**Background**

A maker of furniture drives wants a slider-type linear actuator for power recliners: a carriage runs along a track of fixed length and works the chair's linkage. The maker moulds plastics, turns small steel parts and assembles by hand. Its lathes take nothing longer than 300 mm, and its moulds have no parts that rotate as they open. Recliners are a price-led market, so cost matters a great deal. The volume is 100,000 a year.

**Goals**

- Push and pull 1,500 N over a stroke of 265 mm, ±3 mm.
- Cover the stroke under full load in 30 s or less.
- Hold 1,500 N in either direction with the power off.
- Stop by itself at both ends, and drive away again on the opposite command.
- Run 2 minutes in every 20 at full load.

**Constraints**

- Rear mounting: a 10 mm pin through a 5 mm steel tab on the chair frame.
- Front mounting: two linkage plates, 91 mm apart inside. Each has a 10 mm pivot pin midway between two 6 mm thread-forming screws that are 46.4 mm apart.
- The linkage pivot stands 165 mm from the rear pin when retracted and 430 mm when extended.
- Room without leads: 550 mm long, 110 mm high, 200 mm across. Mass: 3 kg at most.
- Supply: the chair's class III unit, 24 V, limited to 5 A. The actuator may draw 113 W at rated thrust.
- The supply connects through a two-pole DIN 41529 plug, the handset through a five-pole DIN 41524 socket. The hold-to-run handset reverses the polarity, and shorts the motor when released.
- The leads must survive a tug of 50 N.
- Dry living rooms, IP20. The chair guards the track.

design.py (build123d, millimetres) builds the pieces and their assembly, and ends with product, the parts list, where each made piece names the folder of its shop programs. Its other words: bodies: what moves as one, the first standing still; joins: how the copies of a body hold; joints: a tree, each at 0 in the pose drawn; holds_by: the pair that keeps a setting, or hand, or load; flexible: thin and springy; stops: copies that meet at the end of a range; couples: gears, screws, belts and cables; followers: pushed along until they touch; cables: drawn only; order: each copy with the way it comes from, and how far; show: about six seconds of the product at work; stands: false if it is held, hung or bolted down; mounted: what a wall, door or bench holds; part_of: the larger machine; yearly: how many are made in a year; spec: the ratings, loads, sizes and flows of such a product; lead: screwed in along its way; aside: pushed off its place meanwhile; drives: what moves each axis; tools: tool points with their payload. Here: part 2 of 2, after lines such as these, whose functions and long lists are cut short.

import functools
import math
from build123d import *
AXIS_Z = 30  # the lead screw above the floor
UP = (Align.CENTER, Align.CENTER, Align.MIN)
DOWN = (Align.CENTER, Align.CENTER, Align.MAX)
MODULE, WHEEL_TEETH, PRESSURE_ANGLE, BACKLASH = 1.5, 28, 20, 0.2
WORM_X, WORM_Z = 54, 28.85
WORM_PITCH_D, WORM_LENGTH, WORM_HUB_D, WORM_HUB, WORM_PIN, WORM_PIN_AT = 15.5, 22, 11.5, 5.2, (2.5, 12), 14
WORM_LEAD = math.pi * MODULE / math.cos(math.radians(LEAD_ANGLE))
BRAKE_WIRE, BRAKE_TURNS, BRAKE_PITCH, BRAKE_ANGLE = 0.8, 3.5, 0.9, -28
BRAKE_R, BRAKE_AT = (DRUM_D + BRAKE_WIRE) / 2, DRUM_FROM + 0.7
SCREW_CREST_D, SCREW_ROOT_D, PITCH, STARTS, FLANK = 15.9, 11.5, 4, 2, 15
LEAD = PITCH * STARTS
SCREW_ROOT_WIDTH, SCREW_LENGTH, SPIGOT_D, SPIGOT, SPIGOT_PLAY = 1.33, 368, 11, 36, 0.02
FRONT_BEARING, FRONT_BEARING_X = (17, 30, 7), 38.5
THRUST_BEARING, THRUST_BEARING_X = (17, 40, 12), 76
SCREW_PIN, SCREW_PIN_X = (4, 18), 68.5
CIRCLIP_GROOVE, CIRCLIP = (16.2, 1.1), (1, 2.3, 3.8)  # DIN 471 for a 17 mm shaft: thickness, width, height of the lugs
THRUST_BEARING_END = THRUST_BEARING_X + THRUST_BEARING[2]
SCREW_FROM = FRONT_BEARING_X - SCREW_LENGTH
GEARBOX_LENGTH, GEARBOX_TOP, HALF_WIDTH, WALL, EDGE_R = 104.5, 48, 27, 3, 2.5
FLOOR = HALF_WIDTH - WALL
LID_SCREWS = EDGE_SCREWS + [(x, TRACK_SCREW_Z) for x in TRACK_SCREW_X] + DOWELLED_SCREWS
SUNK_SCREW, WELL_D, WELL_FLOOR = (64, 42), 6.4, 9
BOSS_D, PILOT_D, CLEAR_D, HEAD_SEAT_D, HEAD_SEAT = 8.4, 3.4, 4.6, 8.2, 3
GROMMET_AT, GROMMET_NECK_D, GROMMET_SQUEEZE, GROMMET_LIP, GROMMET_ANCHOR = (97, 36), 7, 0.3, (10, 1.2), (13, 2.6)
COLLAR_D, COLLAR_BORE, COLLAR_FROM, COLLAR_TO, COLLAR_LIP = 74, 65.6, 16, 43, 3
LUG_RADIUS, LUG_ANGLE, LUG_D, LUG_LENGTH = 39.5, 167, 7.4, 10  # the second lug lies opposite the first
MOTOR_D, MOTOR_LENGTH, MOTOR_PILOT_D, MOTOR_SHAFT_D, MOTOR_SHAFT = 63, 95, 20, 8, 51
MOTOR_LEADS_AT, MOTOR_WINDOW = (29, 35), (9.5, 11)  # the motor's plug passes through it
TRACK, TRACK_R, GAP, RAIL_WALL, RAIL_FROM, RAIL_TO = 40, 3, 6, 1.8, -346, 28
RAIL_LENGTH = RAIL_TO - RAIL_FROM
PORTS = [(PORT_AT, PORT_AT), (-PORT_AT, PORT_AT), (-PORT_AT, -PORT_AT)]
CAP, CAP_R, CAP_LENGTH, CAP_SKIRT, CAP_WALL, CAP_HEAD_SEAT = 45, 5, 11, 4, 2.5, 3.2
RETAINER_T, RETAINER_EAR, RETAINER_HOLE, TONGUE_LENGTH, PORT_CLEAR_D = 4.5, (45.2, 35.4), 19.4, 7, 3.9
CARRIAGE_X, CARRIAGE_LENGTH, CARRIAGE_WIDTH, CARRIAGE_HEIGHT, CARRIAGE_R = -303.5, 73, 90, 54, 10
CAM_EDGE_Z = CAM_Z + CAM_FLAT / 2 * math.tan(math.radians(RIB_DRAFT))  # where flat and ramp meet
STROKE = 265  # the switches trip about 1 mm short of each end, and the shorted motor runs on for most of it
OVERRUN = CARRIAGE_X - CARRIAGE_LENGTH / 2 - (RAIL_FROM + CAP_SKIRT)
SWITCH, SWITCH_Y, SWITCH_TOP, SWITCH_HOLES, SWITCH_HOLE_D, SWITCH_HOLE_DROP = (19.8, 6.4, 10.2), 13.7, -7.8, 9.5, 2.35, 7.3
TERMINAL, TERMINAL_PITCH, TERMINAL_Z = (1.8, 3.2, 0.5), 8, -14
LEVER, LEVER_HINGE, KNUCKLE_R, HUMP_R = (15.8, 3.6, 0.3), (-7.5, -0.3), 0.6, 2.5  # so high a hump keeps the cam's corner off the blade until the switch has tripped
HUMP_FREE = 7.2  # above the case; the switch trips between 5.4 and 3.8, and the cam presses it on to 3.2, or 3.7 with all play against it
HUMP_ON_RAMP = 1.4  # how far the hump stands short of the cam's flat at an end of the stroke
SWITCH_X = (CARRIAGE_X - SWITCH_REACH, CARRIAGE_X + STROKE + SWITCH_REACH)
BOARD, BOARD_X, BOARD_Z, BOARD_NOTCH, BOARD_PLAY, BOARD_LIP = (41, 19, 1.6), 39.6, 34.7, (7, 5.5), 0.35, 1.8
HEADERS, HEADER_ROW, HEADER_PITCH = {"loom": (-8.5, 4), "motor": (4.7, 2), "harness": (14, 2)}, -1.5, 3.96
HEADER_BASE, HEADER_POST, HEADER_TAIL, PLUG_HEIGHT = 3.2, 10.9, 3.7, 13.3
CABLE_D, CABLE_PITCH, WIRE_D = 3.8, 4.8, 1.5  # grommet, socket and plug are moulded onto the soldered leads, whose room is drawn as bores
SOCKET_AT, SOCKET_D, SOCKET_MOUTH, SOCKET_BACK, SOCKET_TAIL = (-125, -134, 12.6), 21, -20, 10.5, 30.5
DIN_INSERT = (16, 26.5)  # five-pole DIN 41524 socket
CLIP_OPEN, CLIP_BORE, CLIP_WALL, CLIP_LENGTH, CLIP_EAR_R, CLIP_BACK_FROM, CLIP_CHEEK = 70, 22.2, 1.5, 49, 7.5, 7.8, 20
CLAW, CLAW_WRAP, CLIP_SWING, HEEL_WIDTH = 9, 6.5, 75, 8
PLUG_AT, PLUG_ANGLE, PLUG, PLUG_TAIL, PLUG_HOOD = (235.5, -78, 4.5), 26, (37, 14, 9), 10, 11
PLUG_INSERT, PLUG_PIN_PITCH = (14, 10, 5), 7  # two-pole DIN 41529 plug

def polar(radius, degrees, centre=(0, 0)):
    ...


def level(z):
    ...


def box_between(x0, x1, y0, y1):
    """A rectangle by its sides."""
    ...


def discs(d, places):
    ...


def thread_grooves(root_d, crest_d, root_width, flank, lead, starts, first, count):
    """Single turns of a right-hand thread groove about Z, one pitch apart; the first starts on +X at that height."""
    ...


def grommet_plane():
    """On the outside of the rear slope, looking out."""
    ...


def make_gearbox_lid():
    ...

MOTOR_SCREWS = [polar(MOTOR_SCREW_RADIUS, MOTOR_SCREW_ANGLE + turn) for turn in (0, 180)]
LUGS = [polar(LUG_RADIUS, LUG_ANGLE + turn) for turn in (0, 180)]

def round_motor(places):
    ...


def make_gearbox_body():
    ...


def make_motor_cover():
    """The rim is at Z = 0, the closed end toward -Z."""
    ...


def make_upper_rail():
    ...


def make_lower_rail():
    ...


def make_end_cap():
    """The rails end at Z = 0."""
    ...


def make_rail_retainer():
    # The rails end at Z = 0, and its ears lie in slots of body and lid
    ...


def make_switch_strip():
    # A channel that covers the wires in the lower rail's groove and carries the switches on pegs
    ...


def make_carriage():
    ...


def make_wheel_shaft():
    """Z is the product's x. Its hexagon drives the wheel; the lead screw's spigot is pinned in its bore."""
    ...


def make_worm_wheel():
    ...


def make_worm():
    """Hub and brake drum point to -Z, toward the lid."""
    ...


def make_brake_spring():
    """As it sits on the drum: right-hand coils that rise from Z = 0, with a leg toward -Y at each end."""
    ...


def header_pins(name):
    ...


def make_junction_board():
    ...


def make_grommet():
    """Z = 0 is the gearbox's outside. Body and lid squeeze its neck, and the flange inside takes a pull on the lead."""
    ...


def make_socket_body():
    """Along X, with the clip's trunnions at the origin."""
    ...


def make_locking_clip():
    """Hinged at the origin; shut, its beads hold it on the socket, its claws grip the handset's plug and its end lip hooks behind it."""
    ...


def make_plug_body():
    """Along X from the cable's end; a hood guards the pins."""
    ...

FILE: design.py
# ---------------------------------------------------------------- bought parts

def make_lead_screw():
    # Rolled trapezoidal rod, too long for the lathe: its supplier cuts it, and turns and cross-drills the spigot
    with BuildPart() as turn:
        Cylinder(SCREW_CREST_D / 2, LEAD, align=UP)
        add(thread_grooves(SCREW_ROOT_D, SCREW_CREST_D, SCREW_ROOT_WIDTH, FLANK, LEAD, STARTS, -LEAD, 2 * STARTS + 1), mode=Mode.SUBTRACT)
    with BuildPart() as first:
        add(turn.part)
        Cone(SCREW_ROOT_D / 2 - 0.3, SCREW_ROOT_D / 2 - 0.3 + 2 * LEAD, 2 * LEAD, align=UP, mode=Mode.INTERSECT)
    with BuildPart() as last:
        add(turn.part)
        with Locations((0, 0, LEAD)):
            Cylinder((SPIGOT_D - SPIGOT_PLAY) / 2, SPIGOT, align=UP)
        chamfer(last.edges().group_by(Axis.Z)[-1], 0.8)
        with Locations(Plane.ZX.shift_origin((0, 0, LEAD + SCREW_PIN_X - FRONT_BEARING_X))):
            Hole(SCREW_PIN[0] / 2)
    turns = [first.part, *[turn.part] * (SCREW_LENGTH // LEAD - 2), last.part]
    skin = [Pos(0, 0, k * LEAD) * face for k, part in enumerate(turns) for face in part.faces() if face.geom_type != GeomType.PLANE]
    ends = [Pos(0, 0, SCREW_LENGTH - LEAD) * face for face in last.faces().filter_by(GeomType.PLANE).sort_by(Axis.Z)[1:]]
    return Solid(Shell([first.faces().filter_by(GeomType.PLANE).sort_by(Axis.Z)[0], *skin, *ends]))


def make_motor_stator():
    # Can, end shields, two ferrite magnets and two brushes, with its face at Z = 0
    r = MOTOR_D / 2
    with BuildPart() as stator:
        Cylinder(r, MOTOR_LENGTH, align=DOWN)
        fillet(stator.edges().group_by(Axis.Z)[0], 3)
        Cylinder(MOTOR_PILOT_D / 2, 2.5, align=UP)
        with Locations((0, 0, -MOTOR_LENGTH)):
            Cylinder(13, 6, align=DOWN)
        with Locations((0, 0, -10)):
            Cylinder(r - 2, MOTOR_LENGTH - 13, align=DOWN, mode=Mode.SUBTRACT)
        with BuildSketch(level(-34)):
            Circle(r - 1)
            Circle(22.5, mode=Mode.SUBTRACT)
            Rectangle(16, MOTOR_D, mode=Mode.SUBTRACT)
        extrude(amount=-48)
        with Locations((0, 15.3, -10), (0, -15.3, -10)):
            Box(7, 12, 10, align=DOWN)
        extrude(level(2.5) * discs(MOTOR_SHAFT_D + 0.04, [(0, 0)]), amount=-MOTOR_LENGTH - 6.5, mode=Mode.SUBTRACT)
        extrude(discs(4, MOTOR_SCREWS), amount=-9, mode=Mode.SUBTRACT)
    return stator.part


def make_motor_rotor():
    # Commutator, windings, slotted armature and the shaft, ordered long and with a cross hole
    with BuildPart() as rotor:
        with BuildSketch(level(-36)):
            Circle(22)
            with PolarLocations(22, 12):
                Rectangle(6, 2.5, mode=Mode.SUBTRACT)
        extrude(amount=-44)
        for d, start, end in ((MOTOR_SHAFT_D - 0.02, MOTOR_SHAFT, -MOTOR_LENGTH - 3), (12, -10.1, 3.1 - MOTOR_LENGTH), (18, -12, -26), (36, -26, -89)):
            extrude(level(start) * discs(d, [(0, 0)]), amount=end - start)
        chamfer(rotor.edges().group_by(Axis.Z)[-1], 0.6)
        with Locations(Plane.YZ.shift_origin((0, 0, HALF_WIDTH + WORM_PIN_AT))):
            Hole(WORM_PIN[0] / 2)
    return rotor.part


def make_ring(bore, outside, width, edge=0):
    with BuildPart() as ring:
        Cylinder(outside / 2, width, align=UP)
        if edge:
            chamfer(ring.edges().filter_by(GeomType.CIRCLE), edge)
        Hole(bore / 2)
    return ring.part


def make_pan_screw(d, length, head_d, head_h, point):
    """With a six-lobed recess; the head bears on Z = 0."""
    with BuildPart() as screw:
        with BuildSketch(Plane.XZ):
            with BuildLine():
                Polyline((0, head_h), (0, -length), (d / 2 - point / 2, -length), (d / 2, point - length), (d / 2, 0), (head_d / 2, 0), (head_d / 2, head_h / 2))
                RadiusArc((head_d / 2, head_h / 2), (head_d / 4, head_h), -head_d / 3)
                Line((head_d / 4, head_h), (0, head_h))
            make_face()
        revolve(axis=Axis.Z)
        with BuildSketch(level(head_h)):
            Circle(d * 0.27)
            with PolarLocations(d * 0.28, 6):
                Circle(d * 0.09)
        extrude(amount=-head_h * 0.55, mode=Mode.SUBTRACT)
    return screw.part


def make_circlip():
    # DIN 471, as it sits in its groove, with the lugs toward +Y
    thick, width, lug = CIRCLIP
    bore = CIRCLIP_GROOVE[0] / 2
    with BuildPart() as ring:
        with BuildSketch():
            with Locations((0, -width / 5)):
                Circle(bore + 0.8 * width)
            add(box_between(-4.5, 4.5, 0, bore + lug))
            Circle(bore + lug, mode=Mode.INTERSECT)
            Circle(bore, mode=Mode.SUBTRACT)
            add(box_between(-0.8, 0.8, 0, 2 * bore), mode=Mode.SUBTRACT)
            add(discs(1.7, [polar(bore + lug / 2, 90 + side * 15) for side in (1, -1)]), mode=Mode.SUBTRACT)
        extrude(amount=thick)
    return ring.part


def make_spring_pin(d, length):
    # ISO 8752, drawn as it sits in its hole; when free it is a tenth thicker
    with BuildPart() as pin:
        Cylinder(d / 2 + 0.02, length, align=UP)
        chamfer(pin.edges().filter_by(GeomType.CIRCLE), d / 10)
        Hole(0.3 * d)
        extrude(box_between(0, d, -d / 40, d / 40), amount=length, mode=Mode.SUBTRACT)
    return pin.part


def make_switch_case(hand):
    # Its top is at Z = 0, and the terminals stand out toward hand x Y: common at the hinge, normally open, normally closed
    with BuildPart() as case:
        Box(*SWITCH, align=DOWN)
        with Locations(*[(k * TERMINAL_PITCH, hand * (SWITCH[1] + TERMINAL[1]) / 2, TERMINAL_Z - SWITCH_TOP) for k in (-1, 0, 1)]):
            Box(*TERMINAL)
        extrude(Plane.XZ * discs(2 * KNUCKLE_R + 0.1, [LEVER_HINGE]), amount=LEVER[1] / 2 + 0.05, both=True, mode=Mode.SUBTRACT)
        extrude(Plane.XZ * discs(SWITCH_HOLE_D, [(side * SWITCH_HOLES / 2, -SWITCH_HOLE_DROP) for side in (1, -1)]), amount=SWITCH[1], both=True, mode=Mode.SUBTRACT)
    return case.part


def make_switch_lever():
    # Hinged at the origin, with a hump at its tip for the cam
    length, width, thick = LEVER
    with BuildPart() as lever:
        with BuildSketch(Plane.XZ):
            with Locations((length, KNUCKLE_R)):
                Circle(HUMP_R)
                Circle(HUMP_R - thick, mode=Mode.SUBTRACT)
            add(box_between(0, 2 * length, -length, KNUCKLE_R), mode=Mode.SUBTRACT)
            add(box_between(0, length - HUMP_R + thick, KNUCKLE_R - thick, KNUCKLE_R))
            Circle(KNUCKLE_R)
        extrude(amount=width / 2, both=True)
    return lever.part


def make_header(poles):
    with BuildPart() as header:
        extrude(box_between(-poles * HEADER_PITCH / 2, poles * HEADER_PITCH / 2, -4.8, 2), amount=HEADER_BASE)
        extrude(box_between(1.2 - poles * HEADER_PITCH / 2, poles * HEADER_PITCH / 2 - 1.2, 2, 3.7), amount=9.4)
        with BuildSketch(level(-HEADER_TAIL)):
            with GridLocations(HEADER_PITCH, 1, poles, 1):
                Circle(0.8)
        extrude(amount=HEADER_TAIL + HEADER_POST)
    return header.part


def make_header_plug(poles):
    """JST VHR housing with its latch, keyed by the header's wall."""
    half = poles * HEADER_PITCH / 2
    with BuildPart() as plug:
        extrude(box_between(-half, half, -4.6, 1.9), amount=PLUG_HEIGHT)
        extrude(level(6.4) * box_between(1.5 - half, half - 1.5, 1.9, 4.8), amount=2)
        extrude(level(2.5) * box_between(1.5 - half, half - 1.5, 3.8, 4.8), amount=9)
        with BuildSketch():
            with GridLocations(HEADER_PITCH, 1, poles, 1):
                Circle(0.79)
        extrude(amount=PLUG_HEIGHT, mode=Mode.SUBTRACT)
    return plug.part


def make_socket_insert():
    """DIN 41524: five contacts over 180 degrees on a 7 mm circle, inside the groove for the plug's shield."""
    with BuildPart() as insert:
        extrude(Plane.YZ * discs(DIN_INSERT[0], [(0, 0)]), amount=DIN_INSERT[1])
        with BuildSketch(Plane.YZ):
            Circle(6.9)
            Circle(5.9, mode=Mode.SUBTRACT)
            add(discs(1.5, [polar(3.5, 180 + 45 * k) for k in range(5)]))
            add(box_between(-1.2, 1.2, 4.8, 6.2))
        extrude(amount=9, mode=Mode.SUBTRACT)
    return insert.part


def make_plug_insert():
    """DIN 41529: a flat pin and a round pin on their carrier, whose face is at X = 0."""
    with BuildPart() as insert:
        with BuildSketch(Plane.YZ):
            RectangleRounded(*PLUG_INSERT[1:], 1)
        extrude(amount=-PLUG_INSERT[0])
        with BuildSketch(Plane.YZ):
            with Locations((-PLUG_PIN_PITCH / 2, 0)):
                Rectangle(1.5, 4.4)
            add(discs(1.5, [(PLUG_PIN_PITCH / 2, 0)]))
        extrude(amount=9)
    return insert.part


# ---------------------------------------------------------------- places

def along(x, y=0, z=0):
    """A piece whose Z runs along the track."""
    return Plane((x, y, AXIS_Z + z), x_dir=(0, 1, 0), z_dir=(1, 0, 0)).location


def across(x, z, y):
    """A piece whose Z points out of the lid."""
    return Plane((x, y, AXIS_Z + z), x_dir=(1, 0, 0), z_dir=(0, -1, 0)).location


def spot(x, y, z):
    return [x, y, AXIS_Z + z]


def lever_angle(hump):
    """At which the hump stands that high above the case."""
    rise = hump - HUMP_R - LEVER_HINGE[1]
    return math.degrees(math.asin(rise / math.hypot(LEVER[0], KNUCKLE_R)) - math.atan2(KNUCKLE_R, LEVER[0]))


HUMP_PRESSED = CAM_EDGE_Z - SWITCH_TOP + HUMP_R - math.sqrt(HUMP_R ** 2 - (HUMP_ON_RAMP - 0.05) ** 2)  # on the cam's corner; the lever's slant draws it 0.05 nearer
LEVER_FREE, LEVER_PRESSED = lever_angle(HUMP_FREE), lever_angle(HUMP_PRESSED)
ON_SWITCH = [Pos(*spot(x, SWITCH_Y, SWITCH_TOP)) * Rot(0, 0, turn) for x, turn in zip(SWITCH_X, (180, 0))]  # each hinge faces the coming cam
ON_LEVER = [place * Pos(LEVER_HINGE[0], 0, LEVER_HINGE[1]) for place in ON_SWITCH]
TURNED_OVER = Rot(0, 180, 0)
ON_BOARD = Plane(spot(BOARD_X, 0, BOARD_Z), x_dir=(0, -1, 0), z_dir=(-1, 0, 0)).location
ON_SOCKET = Pos(*SOCKET_AT)
ON_PLUG = Pos(*PLUG_AT) * Rot(0, 0, PLUG_ANGLE)


def on_header(name, height=0):
    return ON_BOARD * Pos(HEADERS[name][0], HEADER_ROW, BOARD[2] + height)


if __name__ == "__main__":
    lid_screw, rail_screw = make_pan_screw(3.9, 38, 7.4, 3.2, 3.1), make_pan_screw(3.5, 16, 6.6, 2.9, 2.8)
    small_screw, motor_screw = make_pan_screw(2.9, 19, 5.5, 2.4, 2.3), make_pan_screw(4, 10, 8, 3.1, 0.5)
    lever, header, header_plug = make_switch_lever(), make_header(2), make_header_plug(2)
    assembly = Compound(children=[
        across(0, 0, 0) * make_gearbox_body(),  # Gearbox body-1
        across(0, 0, 0) * make_gearbox_lid(),  # Gearbox lid-1
        across(WORM_X, WORM_Z, COLLAR_TO) * make_motor_cover(),  # Motor cover-1
        along(RAIL_FROM) * make_upper_rail(),  # Upper rail-1
        along(RAIL_FROM) * make_lower_rail(),  # Lower rail-1
        along(RAIL_FROM) * make_end_cap(),  # End cap-1
        along(RAIL_TO) * make_rail_retainer(),  # Rail retainer-1
        along(RAIL_FROM) * make_switch_strip(),  # Switch strip-1
        along(CARRIAGE_X) * make_carriage(),  # Carriage-1
        along(SCREW_FROM) * make_lead_screw(),  # Lead screw-1
        along(0) * make_wheel_shaft(),  # Wheel shaft-1
        along(WORM_X) * make_worm_wheel(),  # Worm wheel-1
        Pos(*spot(SCREW_PIN_X, 0, -SCREW_PIN[1] / 2)) * make_spring_pin(*SCREW_PIN),  # Wheel pin-1
        along(FRONT_BEARING_X) * make_ring(FRONT_BEARING[0], 21.2, FRONT_BEARING[2]),  # Front bearing inner-1
        along(FRONT_BEARING_X) * make_ring(21.3, *FRONT_BEARING[1:], 0.3),  # Front bearing outer-1
        along(THRUST_BEARING_X) * make_ring(THRUST_BEARING[0], 24.4, THRUST_BEARING[2]),  # Thrust bearing inner-1
        along(THRUST_BEARING_X) * make_ring(24.5, *THRUST_BEARING[1:], 0.3),  # Thrust bearing outer-1
        along(THRUST_BEARING_END) * make_circlip(),  # Circlip-1
        across(WORM_X, WORM_Z, HALF_WIDTH) * make_motor_stator(),  # Motor stator-1
        across(WORM_X, WORM_Z, HALF_WIDTH) * make_motor_rotor(),  # Motor rotor-1
        across(WORM_X, WORM_Z, 0) * TURNED_OVER * make_worm(),  # Worm-1
        along(WORM_X - WORM_PIN[1] / 2, -WORM_PIN_AT, WORM_Z) * make_spring_pin(*WORM_PIN),  # Worm pin-1
        across(WORM_X, WORM_Z, -BRAKE_AT) * Rot(0, 0, 180 + BRAKE_ANGLE) * make_brake_spring(),  # Brake spring-1
        ON_SWITCH[0] * make_switch_case(1),  # Limit switch-1
        ON_SWITCH[1] * make_switch_case(-1),  # Inner limit switch-1
        *[place * Rot(0, -angle, 0) * lever for place, angle in zip(ON_LEVER, (LEVER_PRESSED, LEVER_FREE))],  # Switch lever
        ON_BOARD * make_junction_board(),  # Junction board-1
        *[on_header(name) * header for name in ("harness", "motor")],  # Power header
        *[on_header(name, HEADER_BASE) * header_plug for name in ("harness", "motor")],  # Power plug
        on_header("loom") * make_header(4),  # Loom header-1
        on_header("loom", HEADER_BASE) * make_header_plug(4),  # Loom plug-1
        across(0, 0, 0) * grommet_plane().location * make_grommet(),  # Grommet-1
        ON_SOCKET * make_socket_body(),  # Socket body-1
        ON_SOCKET * Pos(SOCKET_MOUTH, 0, 0) * make_socket_insert(),  # Socket insert-1
        ON_SOCKET * Rot(0, 0, 180 + CLIP_OPEN) * make_locking_clip(),  # Locking clip-1
        ON_PLUG * make_plug_body(),  # Plug body-1
        ON_PLUG * Pos(PLUG[0] - PLUG_HOOD, 0, 0) * make_plug_insert(),  # Plug insert-1
        *[across(x, z, HEAD_SEAT - HALF_WIDTH) * lid_screw for x, z in LID_SCREWS],  # Lid screw
        across(*SUNK_SCREW, -WELL_FLOOR) * small_screw,  # Small screw-1
        *[across(x, z, COLLAR_TO + LUG_LENGTH) * TURNED_OVER * small_screw for x, z in round_motor(LUGS)],  # Small screw
        *[across(x, z, FLOOR) * motor_screw for x, z in round_motor(MOTOR_SCREWS)],  # Motor screw
        *[along(RAIL_TO + RETAINER_T, y, z) * rail_screw for y, z in PORTS],  # Rail screw
        *[along(RAIL_FROM + CAP_SKIRT - CAP_LENGTH + CAP_HEAD_SEAT, y, z) * TURNED_OVER * rail_screw for y, z in PORTS],  # Rail screw
    ])


# ---------------------------------------------------------------- cables

def lead(d, finish, *points):
    """A cable of the frame that runs smoothly through the points."""
    points = [Vector(*p) for p in points]
    steps = [(b - a).normalized() for a, b in zip(points, points[1:])]
    ways = [(a + b).normalized() for a, b in zip([steps[0], *steps], [*steps, steps[-1]])]
    return {"d": d, "finish": finish, "through": [["frame", [round(v, 2) for v in p], [round(v, 3) for v in way]] for p, way in zip(points, ways)]}


def straight(x0, x1, y, z):
    """Points that keep a wire straight along the track, toward the cap."""
    return [spot(x, y, z) for x in (x0, x0 - 3, x1 + 3, x1)]


def at(place, x, y, z):
    return tuple((place * Pos(x, y, z)).position)


def into_plug(name, pole):
    """The last two points of a wire that ends on that pole of a header."""
    x, y = header_pins(name)[pole]
    top = BOARD[2] + HEADER_BASE + PLUG_HEIGHT
    return at(ON_BOARD, x, y, top + 0.5), at(ON_BOARD, x, y, top - 5.6)


def terminal(switch, k, lane):
    """The last points of a wire that comes along that lane from the gearbox; k counts the terminals toward the gearbox."""
    x = SWITCH_X[switch] + k * TERMINAL_PITCH
    return spot(x + 8, *lane), spot(x + 5, *lane), spot(x, TERMINAL_Y, TERMINAL_Z)


def loom_wire(pole, finish, in_notch, lane, *to_switch):
    """From the board over the screw boss, down beside the front bearing, through the retainer's notch and along the switch strip."""
    y, x = FLOOR - 1.2 - 1.6 * pole, BOARD_X - BOARD[2] - 0.9
    plug = into_plug("loom", pole)
    return lead(WIRE_D, finish, *plug[::-1], spot(16.5 - 1.2 * pole, (y + plug[0][1]) / 2, 31), spot(22, y, 29.5), spot(32, y, 29.2), spot(35.8, y, 27.6),
                spot(x, y, 24), spot(x, y, 20), spot(x, y, 0), spot(x, y - 1, -7), spot(35.5, in_notch[0] + 1.5, in_notch[1] + 1.5), spot(31, *in_notch),
                spot(RAIL_TO - 4, *in_notch), spot(4, *lane), *to_switch)


TERMINAL_Y = SWITCH_Y - SWITCH[1] / 2 - TERMINAL[1] + 0.8
LANES = [(TERMINAL_Y, TERMINAL_Z), (4, -13.1), (5.8, -14.7), (4, -14.7)]  # of the four wires, where they reach the inner switch
ON_GROMMET = across(0, 0, 0) * grommet_plane().location
IN_GEARBOX = at(ON_GROMMET, 0, 0, -WALL - GROMMET_ANCHOR[1] - 1.5)
BEHIND_SOCKET = SOCKET_MOUTH + DIN_INSERT[1]
cables = [
    lead(CABLE_D, "black rubber", IN_GEARBOX, at(ON_GROMMET, 0, 0, 2), (111, -4, 70), (119.5, -20, 70), (111, -39, 65), (80, -52, 47),
         (39, -63, 25), (-13, -80, 8), (-52, -108, 6), (-78, -127, 10.5), at(ON_SOCKET, SOCKET_TAIL + 2, CABLE_PITCH / 2, 0),
         at(ON_SOCKET, SOCKET_TAIL - 2, CABLE_PITCH / 2, 0), at(ON_SOCKET, BEHIND_SOCKET, CABLE_PITCH / 2, 0)),
    lead(CABLE_D, "black rubber", *[at(ON_SOCKET, x, -CABLE_PITCH / 2, 0) for x in (BEHIND_SOCKET, SOCKET_TAIL - 2, SOCKET_TAIL + 2)], (-75, -133, 11.5), (-41, -136, 6.5),
         (8, -139, 2.6), (73, -129, 2.2), (159, -101, 2.6), at(ON_PLUG, -14, 0, -0.3), at(ON_PLUG, -1, 0, 0), at(ON_PLUG, PLUG[0] - PLUG_HOOD - PLUG_INSERT[0], 0, 0)),
    *[lead(WIRE_D, finish, IN_GEARBOX, spot(85, 3 + 2 * k, 32), spot(77, 9 + 2 * k, 36), spot(67.5, 13 + 2 * k, 36), spot(60.8, 14.5 + 2 * k, 37.8),
           spot(56.8, 14.5 + 2 * k, 41.8), spot(50, 14.5 + 2 * k, 42.2), spot(40, 14.5 + 2 * k, 41.4), spot(30, 10 + 2 * k, 41.5 - k), spot(21 + 2 * k, -2 - k, 40.5),
           spot(16.5 + k, -8 - 4 * k, 35.5), *into_plug("harness", k))
      for k, finish in enumerate(("black plastic", "red plastic"))],
    *[lead(WIRE_D, finish, *[spot(MOTOR_LEADS_AT[0] + 0.8 - 1.6 * k, y, MOTOR_LEADS_AT[1]) for y in (HALF_WIDTH, FLOOR - 0.5)],
           spot(23 - 2 * k, 18.5 + k, 36), spot(18.5 - 1.7 * k, 11, 36.5), spot(17 - 1.7 * k, 1.5 - 3 * k, 35), *into_plug("motor", k))
      for k, finish in enumerate(("red plastic", "black plastic"))],
    loom_wire(0, "brown plastic", (15.5, -13.1), LANES[0], *terminal(1, 1, LANES[0])),
    loom_wire(1, "yellow plastic", (13.5, -13.1), LANES[1], *straight(0, SWITCH_X[0] + 14, *LANES[1]), *terminal(0, 0, LANES[1])),
    loom_wire(2, "grey plastic", (15.5, -14.7), LANES[2], spot(0, *LANES[2]), *terminal(1, 0, LANES[2])),
    loom_wire(3, "blue plastic", (13.5, -14.7), LANES[3], *straight(0, SWITCH_X[0] + 22, *LANES[3]), *terminal(0, 1, LANES[3])),
    lead(WIRE_D, "white plastic", terminal(1, -1, LANES[0])[-1], *straight(SWITCH_X[1] - 16, SWITCH_X[0] + 6, 5.8, -13.1), *terminal(0, -1, (5.8, -13.1))),
]


def made(name, material, finish, **more):
    return {name: {"folder": name.lower().replace(" ", "_"), "material": material, "finish": finish, **more}}


def copies(name, first, last):
    return [f"{name}-{k}" for k in range(first, last + 1)]


MOTOR = ("brushed permanent-magnet DC motor 63 x 95, 24 V 60 W, 3500 rpm and 0.4 A unloaded, 0.29 N m at 1970 rpm and 5 A, 2.2 ohm, "
         "ball bearings, thermal cut-out")
LIMIT_SWITCH = "changeover microswitch 19.8 x 6.4 x 10.2, 10 A (5 A at 30 V DC), simulated roller lever R2.5, side terminals, left or right hand"
TO_LID, TO_MOTOR, TO_CLEVIS, TO_CAP = [0, -1, 0], [0, 1, 0], [1, 0, 0], [-1, 0, 0]
SCREW_AXIS, FULL_TRAVEL = spot(0, 0, 0), STROKE + OVERRUN

product = {
    "name": "Slider-type linear actuator for a power recliner",
    "yearly": 100000,
    "part_of": "power recliner",
    "stands": False,
    "mounted": ["Gearbox body-1", "Gearbox lid-1"],  # it swings on the chair's pin through both prongs, and the chair guards the carriage's way
    "pieces": {
        **made("Gearbox body", "PA6-GF30", "#202122 plastic"),
        **made("Gearbox lid", "PA6-GF30", "#202122 plastic"),
        **made("Motor cover", "PC-ABS V0", "#262728 plastic"),
        **made("Upper rail", "aluminium 6063-T6", "aluminium"),
        **made("Lower rail", "aluminium 6063-T6", "aluminium"),
        **made("End cap", "PA6-GF30", "#202122 plastic"),
        **made("Rail retainer", "PA6-GF30", "#202122 plastic"),
        **made("Switch strip", "PC-ABS V0", "black plastic"),
        **made("Carriage", "acetal (POM)", "#f2f1e8 plastic"),
        **made("Wheel shaft", "steel C45", "steel"),
        **made("Worm wheel", "acetal (POM)", "#f2f1e8 plastic"),
        **made("Worm", "steel C45", "steel"),
        **made("Brake spring", "spring steel", "steel", flexible=True),
        **made("Junction board", "FR4", "green"),
        **made("Grommet", "TPE", "black rubber"),
        **made("Socket body", "PVC", "#242526 plastic"),
        **made("Locking clip", "PA6", "#2a2b2c plastic", flexible=True),
        **made("Plug body", "PVC", "#242526 plastic"),
        "Lead screw": {"bought": "rolled trapezoidal lead screw rod DIN 103 Tr16x8 P4, 368 long, with a spigot 11 x 36", "material": "steel C45", "finish": "steel", "grams": 465},
        "Motor stator": {"bought": MOTOR, "material": "steel", "finish": "zinc steel", "grams": 560, "threads": [
            {"male": False, "d": 4, "pitch": 0.7, "from": [x, y, 0], "to": [x, y, -9]} for x, y in MOTOR_SCREWS]},
        "Motor rotor": {"bought": MOTOR, "material": "steel", "finish": "steel", "grams": 380},
        "Front bearing inner": {"bought": "BEARING 6903"},
        "Front bearing outer": {"bought": "BEARING 6903"},
        "Thrust bearing inner": {"bought": "BEARING 6203"},
        "Thrust bearing outer": {"bought": "BEARING 6203"},
        "Wheel pin": {"bought": "slotted spring pin ISO 8752 4x18", "material": "spring steel", "finish": "blackened steel", "grams": 1.1},
        "Worm pin": {"bought": "slotted spring pin ISO 8752 2.5x12", "material": "spring steel", "finish": "blackened steel", "grams": 0.3},
        "Circlip": {"bought": "circlip DIN 471 17x1", "material": "spring steel", "finish": "blackened steel", "grams": 0.8, "flexible": True},
        "Limit switch": {"bought": LIMIT_SWITCH, "material": "PBT", "finish": "black plastic", "grams": 1.6},
        "Inner limit switch": {"bought": LIMIT_SWITCH, "material": "PBT", "finish": "black plastic", "grams": 1.6},
        "Switch lever": {"bought": LIMIT_SWITCH, "material": "stainless steel 301", "finish": "steel", "grams": 0.1},
        "Power header": {"bought": "connector header JST B2P-VH, 10 A", "material": "PA6", "finish": "white plastic", "grams": 0.6},
        "Power plug": {"bought": "connector plug JST VHR-2N, 10 A", "material": "PA6", "finish": "white plastic", "grams": 0.7},
        "Loom header": {"bought": "connector header JST B4P-VH, 10 A", "material": "PA6", "finish": "white plastic", "grams": 1.2},
        "Loom plug": {"bought": "connector plug JST VHR-4N, 10 A", "material": "PA6", "finish": "white plastic", "grams": 1.3},
        "Socket insert": {"bought": "five-pole socket insert DIN 41524, 5 A", "material": "PBT", "finish": "black plastic", "grams": 7},
        "Plug insert": {"bought": "two-pole plug insert DIN 41529, 5 A", "material": "brass", "finish": "nickel", "grams": 2},
        "Lid screw": {"bought": "TAPPING 3.9x38", "finish": "zinc steel"},
        "Small screw": {"bought": "TAPPING 2.9x19", "finish": "blackened steel"},
        "Motor screw": {"bought": "ISO7045 M4x10"},
        "Rail screw": {"bought": "TAPPING 3.5x16"},
    },
    "bodies": {
        "frame": ["Gearbox body-1"],
        "carriage": ["Carriage-1"],
        "spindle": ["Lead screw-1", "Wheel shaft-1", "Worm wheel-1", "Wheel pin-1", "Front bearing inner-1", "Thrust bearing inner-1", "Circlip-1"],
        "rotor": ["Motor rotor-1", "Worm-1", "Worm pin-1"],
        "outer lever": ["Switch lever-1"],
        "inner lever": ["Switch lever-2"],
        "clip": ["Locking clip-1"],
    },
    "joins": [
        ["Front bearing inner-1", "Wheel shaft-1", "press"], ["Thrust bearing inner-1", "Wheel shaft-1", "press"],
        *[["Wheel pin-1", piece, "press"] for piece in ("Wheel shaft-1", "Lead screw-1")], ["Circlip-1", "Wheel shaft-1", "snap"],
        *[["Worm pin-1", piece, "press"] for piece in ("Worm-1", "Motor rotor-1")],
        *[[switch, "Switch strip-1", "press"] for switch in ("Limit switch-1", "Inner limit switch-1")],
        *[[header, "Junction board-1", "solder"] for header in ("Power header-1", "Power header-2", "Loom header-1")],
        # The plugs hold by sprung contacts and a latch, and come off by hand
        ["Power plug-1", "Power header-1", "press"], ["Power plug-2", "Power header-2", "press"], ["Loom plug-1", "Loom header-1", "press"],
        ["Socket body-1", "Socket insert-1", "overmould"], ["Plug body-1", "Plug insert-1", "overmould"],
    ],
    "joints": [
        {"name": "travel", "type": "slide", "on": "frame", "moves": "carriage", "at": spot(CARRIAGE_X, 0, 0), "axis": TO_CLEVIS, "range": [-OVERRUN, FULL_TRAVEL]},
        {"name": "screw", "type": "hinge", "on": "frame", "moves": "spindle", "at": spot(WORM_X, 0, 0), "axis": TO_CLEVIS},
        {"name": "motor", "type": "hinge", "on": "frame", "moves": "rotor", "at": spot(WORM_X, 0, WORM_Z), "axis": TO_MOTOR},
        {"name": "outer switch", "type": "hinge", "on": "frame", "moves": "outer lever", "at": list(ON_LEVER[0].position), "axis": TO_MOTOR,
         "range": [-LEVER_PRESSED, LEVER_FREE - LEVER_PRESSED]},
        {"name": "inner switch", "type": "hinge", "on": "frame", "moves": "inner lever", "at": list(ON_LEVER[1].position), "axis": TO_LID,
         "range": [-LEVER_FREE, 0]},
        {"name": "clip", "type": "hinge", "on": "frame", "moves": "clip", "at": list(SOCKET_AT), "axis": [0, 0, 1], "range": [-CLIP_OPEN, CLIP_SWING - CLIP_OPEN],
         "holds_by": ["Locking clip-1", "Socket body-1"]},
    ],
    "stops": [{"joint": "travel", "at": -OVERRUN, "between": ["Carriage-1", "End cap-1"]},
              {"joint": "travel", "at": FULL_TRAVEL, "between": ["Carriage-1", "Gearbox body-1"]},
              {"joint": "clip", "at": CLIP_SWING - CLIP_OPEN, "between": ["Locking clip-1", "Socket body-1"]}],
    "couples": [{"follows": "screw", "drive": "travel", "ratio": -360 / LEAD, "starts": STARTS, "between": ["Lead screw-1", "Carriage-1"]},
                {"follows": "motor", "drive": "screw", "ratio": WHEEL_TEETH, "between": ["Worm-1", "Worm wheel-1"]}],
    "followers": [{"joint": "outer switch", "between": ["Switch lever-1", "Carriage-1"], "toward": 1},
                  {"joint": "inner switch", "between": ["Switch lever-2", "Carriage-1"], "toward": 1}],
    # Worm and nut are greased for life. At a friction of 0.08, 1500 N and the rails' drag ask 2.9 N m of the wheel (screw 0.68) and 0.20 N m of the
    # motor (worm 0.53): 139 N on the teeth, 26 MPa at the root of a single one.
    # The motor's 0.29 N m pushes and pulls 1500 N up to a friction of 0.10, and gives 2100 N at 0.07, which is 0.44 of the 6203's static rating.
    # Neither stage locks itself when run in: the wrap spring holds the chair, and the motor drives through its drag both ways.
    "drives": [{"joint": "travel", "by": ["Motor stator-1", "Motor rotor-1"], "rated": 1500, "peak": 2100, "speed": 15.6, "brake": True}],
    "tools": [{"on": "Carriage-1", "at": spot(CARRIAGE_X, 0, 0), "payload_kg": 150}],

    # One rail: 24 V from the chair's class III switch-mode supply, by the two-pole plug and the long lead to the DIN socket. The supply limits at 5 A,
    # which sets the peak thrust, and the motor's cut-out ends a long stall. On a battery the motor stalls at 11 A, and the resettable fuse F1 opens.
    # The hold-to-run handset in the socket is the driver: it returns the rail with either polarity, and shorts the motor when released.
    # Harness lead (2 x 0.5 mm2): socket, grommet, J1. J1.2, F1, J3.1, inner switch, outer switch, J3.4, J2.1, motor, J2.2, J1.1.
    # Plus on J1.2 drives toward the cap. A tripped switch throws the motor over to J3.2 (outer) or J3.3 (inner). There D2 or D4 shorts it (10 A, fading
    # in 40 ms), and D1 or D3 passes the reverse current, so that the carriage backs off. D5 clamps the winding's kick to 53 V, and C1 quiets the brushes.
    # Two minutes' running in twenty. The brake is a spring and has no lead; no encoder.
    "cables": cables,
    "order": [
        {"group": "motor", "steps": [
            {"put": ["Motor stator-1", "Motor rotor-1"]},
            {"put": ["Worm-1"], "from": TO_LID, "travel": 45},
            {"put": ["Worm pin-1"], "from": TO_CLEVIS, "travel": 15}]},
        {"group": "board", "steps": [
            {"put": ["Junction board-1"]},
            {"put": ["Power header-1", "Power header-2", "Loom header-1"], "from": TO_CAP, "travel": 10}]},
        {"group": "switches", "steps": [
            {"put": ["Switch strip-1"]},
            {"put": ["Limit switch-1", "Switch lever-1"], "from": TO_LID, "travel": 10},
            {"put": ["Inner limit switch-1", "Switch lever-2"], "from": TO_LID, "travel": 10}]},
        {"group": "spindle", "steps": [
            {"put": ["Wheel shaft-1"]},
            {"put": ["Thrust bearing inner-1", "Thrust bearing outer-1"], "from": TO_CLEVIS, "travel": 20},
            {"put": ["Circlip-1"], "from": TO_CLEVIS, "travel": 8},
            {"put": ["Worm wheel-1"], "from": TO_CAP, "travel": 30},
            {"put": ["Front bearing inner-1", "Front bearing outer-1"], "from": TO_CAP, "travel": 10},
            {"put": ["Lead screw-1"], "from": TO_CAP, "travel": 40},
            {"put": ["Wheel pin-1"], "from": [0, 0, 1], "travel": 25}]},
        {"group": "track", "steps": [
            {"put": ["Lower rail-1"]},
            {"put": ["@switches"], "from": TO_CLEVIS, "travel": RAIL_LENGTH + 5},
            {"put": ["Rail retainer-1"], "from": TO_CLEVIS, "travel": 12},
            {"put": ["Upper rail-1"], "from": [0, 0, 1], "travel": 20},
            {"put": copies("Rail screw", 1, 3), "from": TO_CLEVIS, "travel": 20},
            {"put": ["Carriage-1"], "from": TO_CAP, "travel": 85, "aside": {"Switch lever-1": [0, 0, -0.6]}},  # its cam presses the lever down as it passes
            {"put": ["End cap-1"], "from": TO_CAP, "travel": 10},
            {"put": copies("Rail screw", 4, 6), "from": TO_CAP, "travel": 22},
            {"put": ["@spindle"], "from": TO_CLEVIS, "travel": SCREW_LENGTH, "lead": LEAD, "at": SCREW_AXIS}]},
        # Socket and plug are moulded over their inserts, and come on one harness with the grommet
        {"group": "socket", "steps": [
            {"put": ["Socket insert-1"]},
            {"put": ["Socket body-1"], "from": TO_CLEVIS, "travel": 30},
            {"put": ["Locking clip-1"], "from": [*polar(1, 270 + CLIP_OPEN), 0], "travel": 40}]},
        {"group": "plug", "steps": [
            {"put": ["Plug insert-1"]},
            {"put": ["Plug body-1"], "from": [*polar(-1, PLUG_ANGLE), 0], "travel": 30}]},
        {"put": ["Gearbox body-1"]},
        {"put": ["@track"], "from": TO_LID, "travel": 75},
        # The motor's plug goes through its window first; it and the other two plugs hang on their leads until the board is in
        {"put": ["@motor"], "from": TO_MOTOR, "travel": 70, "lead": WORM_LEAD, "at": spot(WORM_X, 0, WORM_Z)},
        {"put": copies("Motor screw", 1, 2), "from": TO_LID, "travel": 60},
        {"put": ["Brake spring-1"], "from": TO_LID, "travel": 10},
        {"put": ["@board"], "from": TO_LID, "travel": 45},
        *[{"put": [plug], "path": [[-8.2, 0, 0], [0, -45, 0]]} for plug in ("Loom plug-1", "Power plug-2", "Power plug-1")],
        {"put": ["Grommet-1"], "from": TO_LID, "travel": 15},
        {"put": ["Gearbox lid-1"], "from": TO_LID, "travel": 45},
        {"put": [*copies("Lid screw", 1, len(LID_SCREWS)), "Small screw-1"], "from": TO_LID, "travel": 45},
        {"put": ["Motor cover-1"], "from": TO_MOTOR, "travel": 90},
        {"put": copies("Small screw", 2, 3), "from": TO_MOTOR, "travel": 22},
        {"put": ["@socket"], "from": [0, 0, 1], "travel": 30},
        {"put": ["@plug"], "from": [0, 0, 1], "travel": 30},
    ],
    "show": [{"move": {"travel": STROKE}, "seconds": 3, "steady": True}, {"move": {"travel": 0}, "seconds": 3, "steady": True}],
    "spec": {
        "grams": 2400,
        "volts": 24, "watts": 113, "ip": 20,
        "loads": [{"joint": "travel", "newtons": 1500}],
    },
}
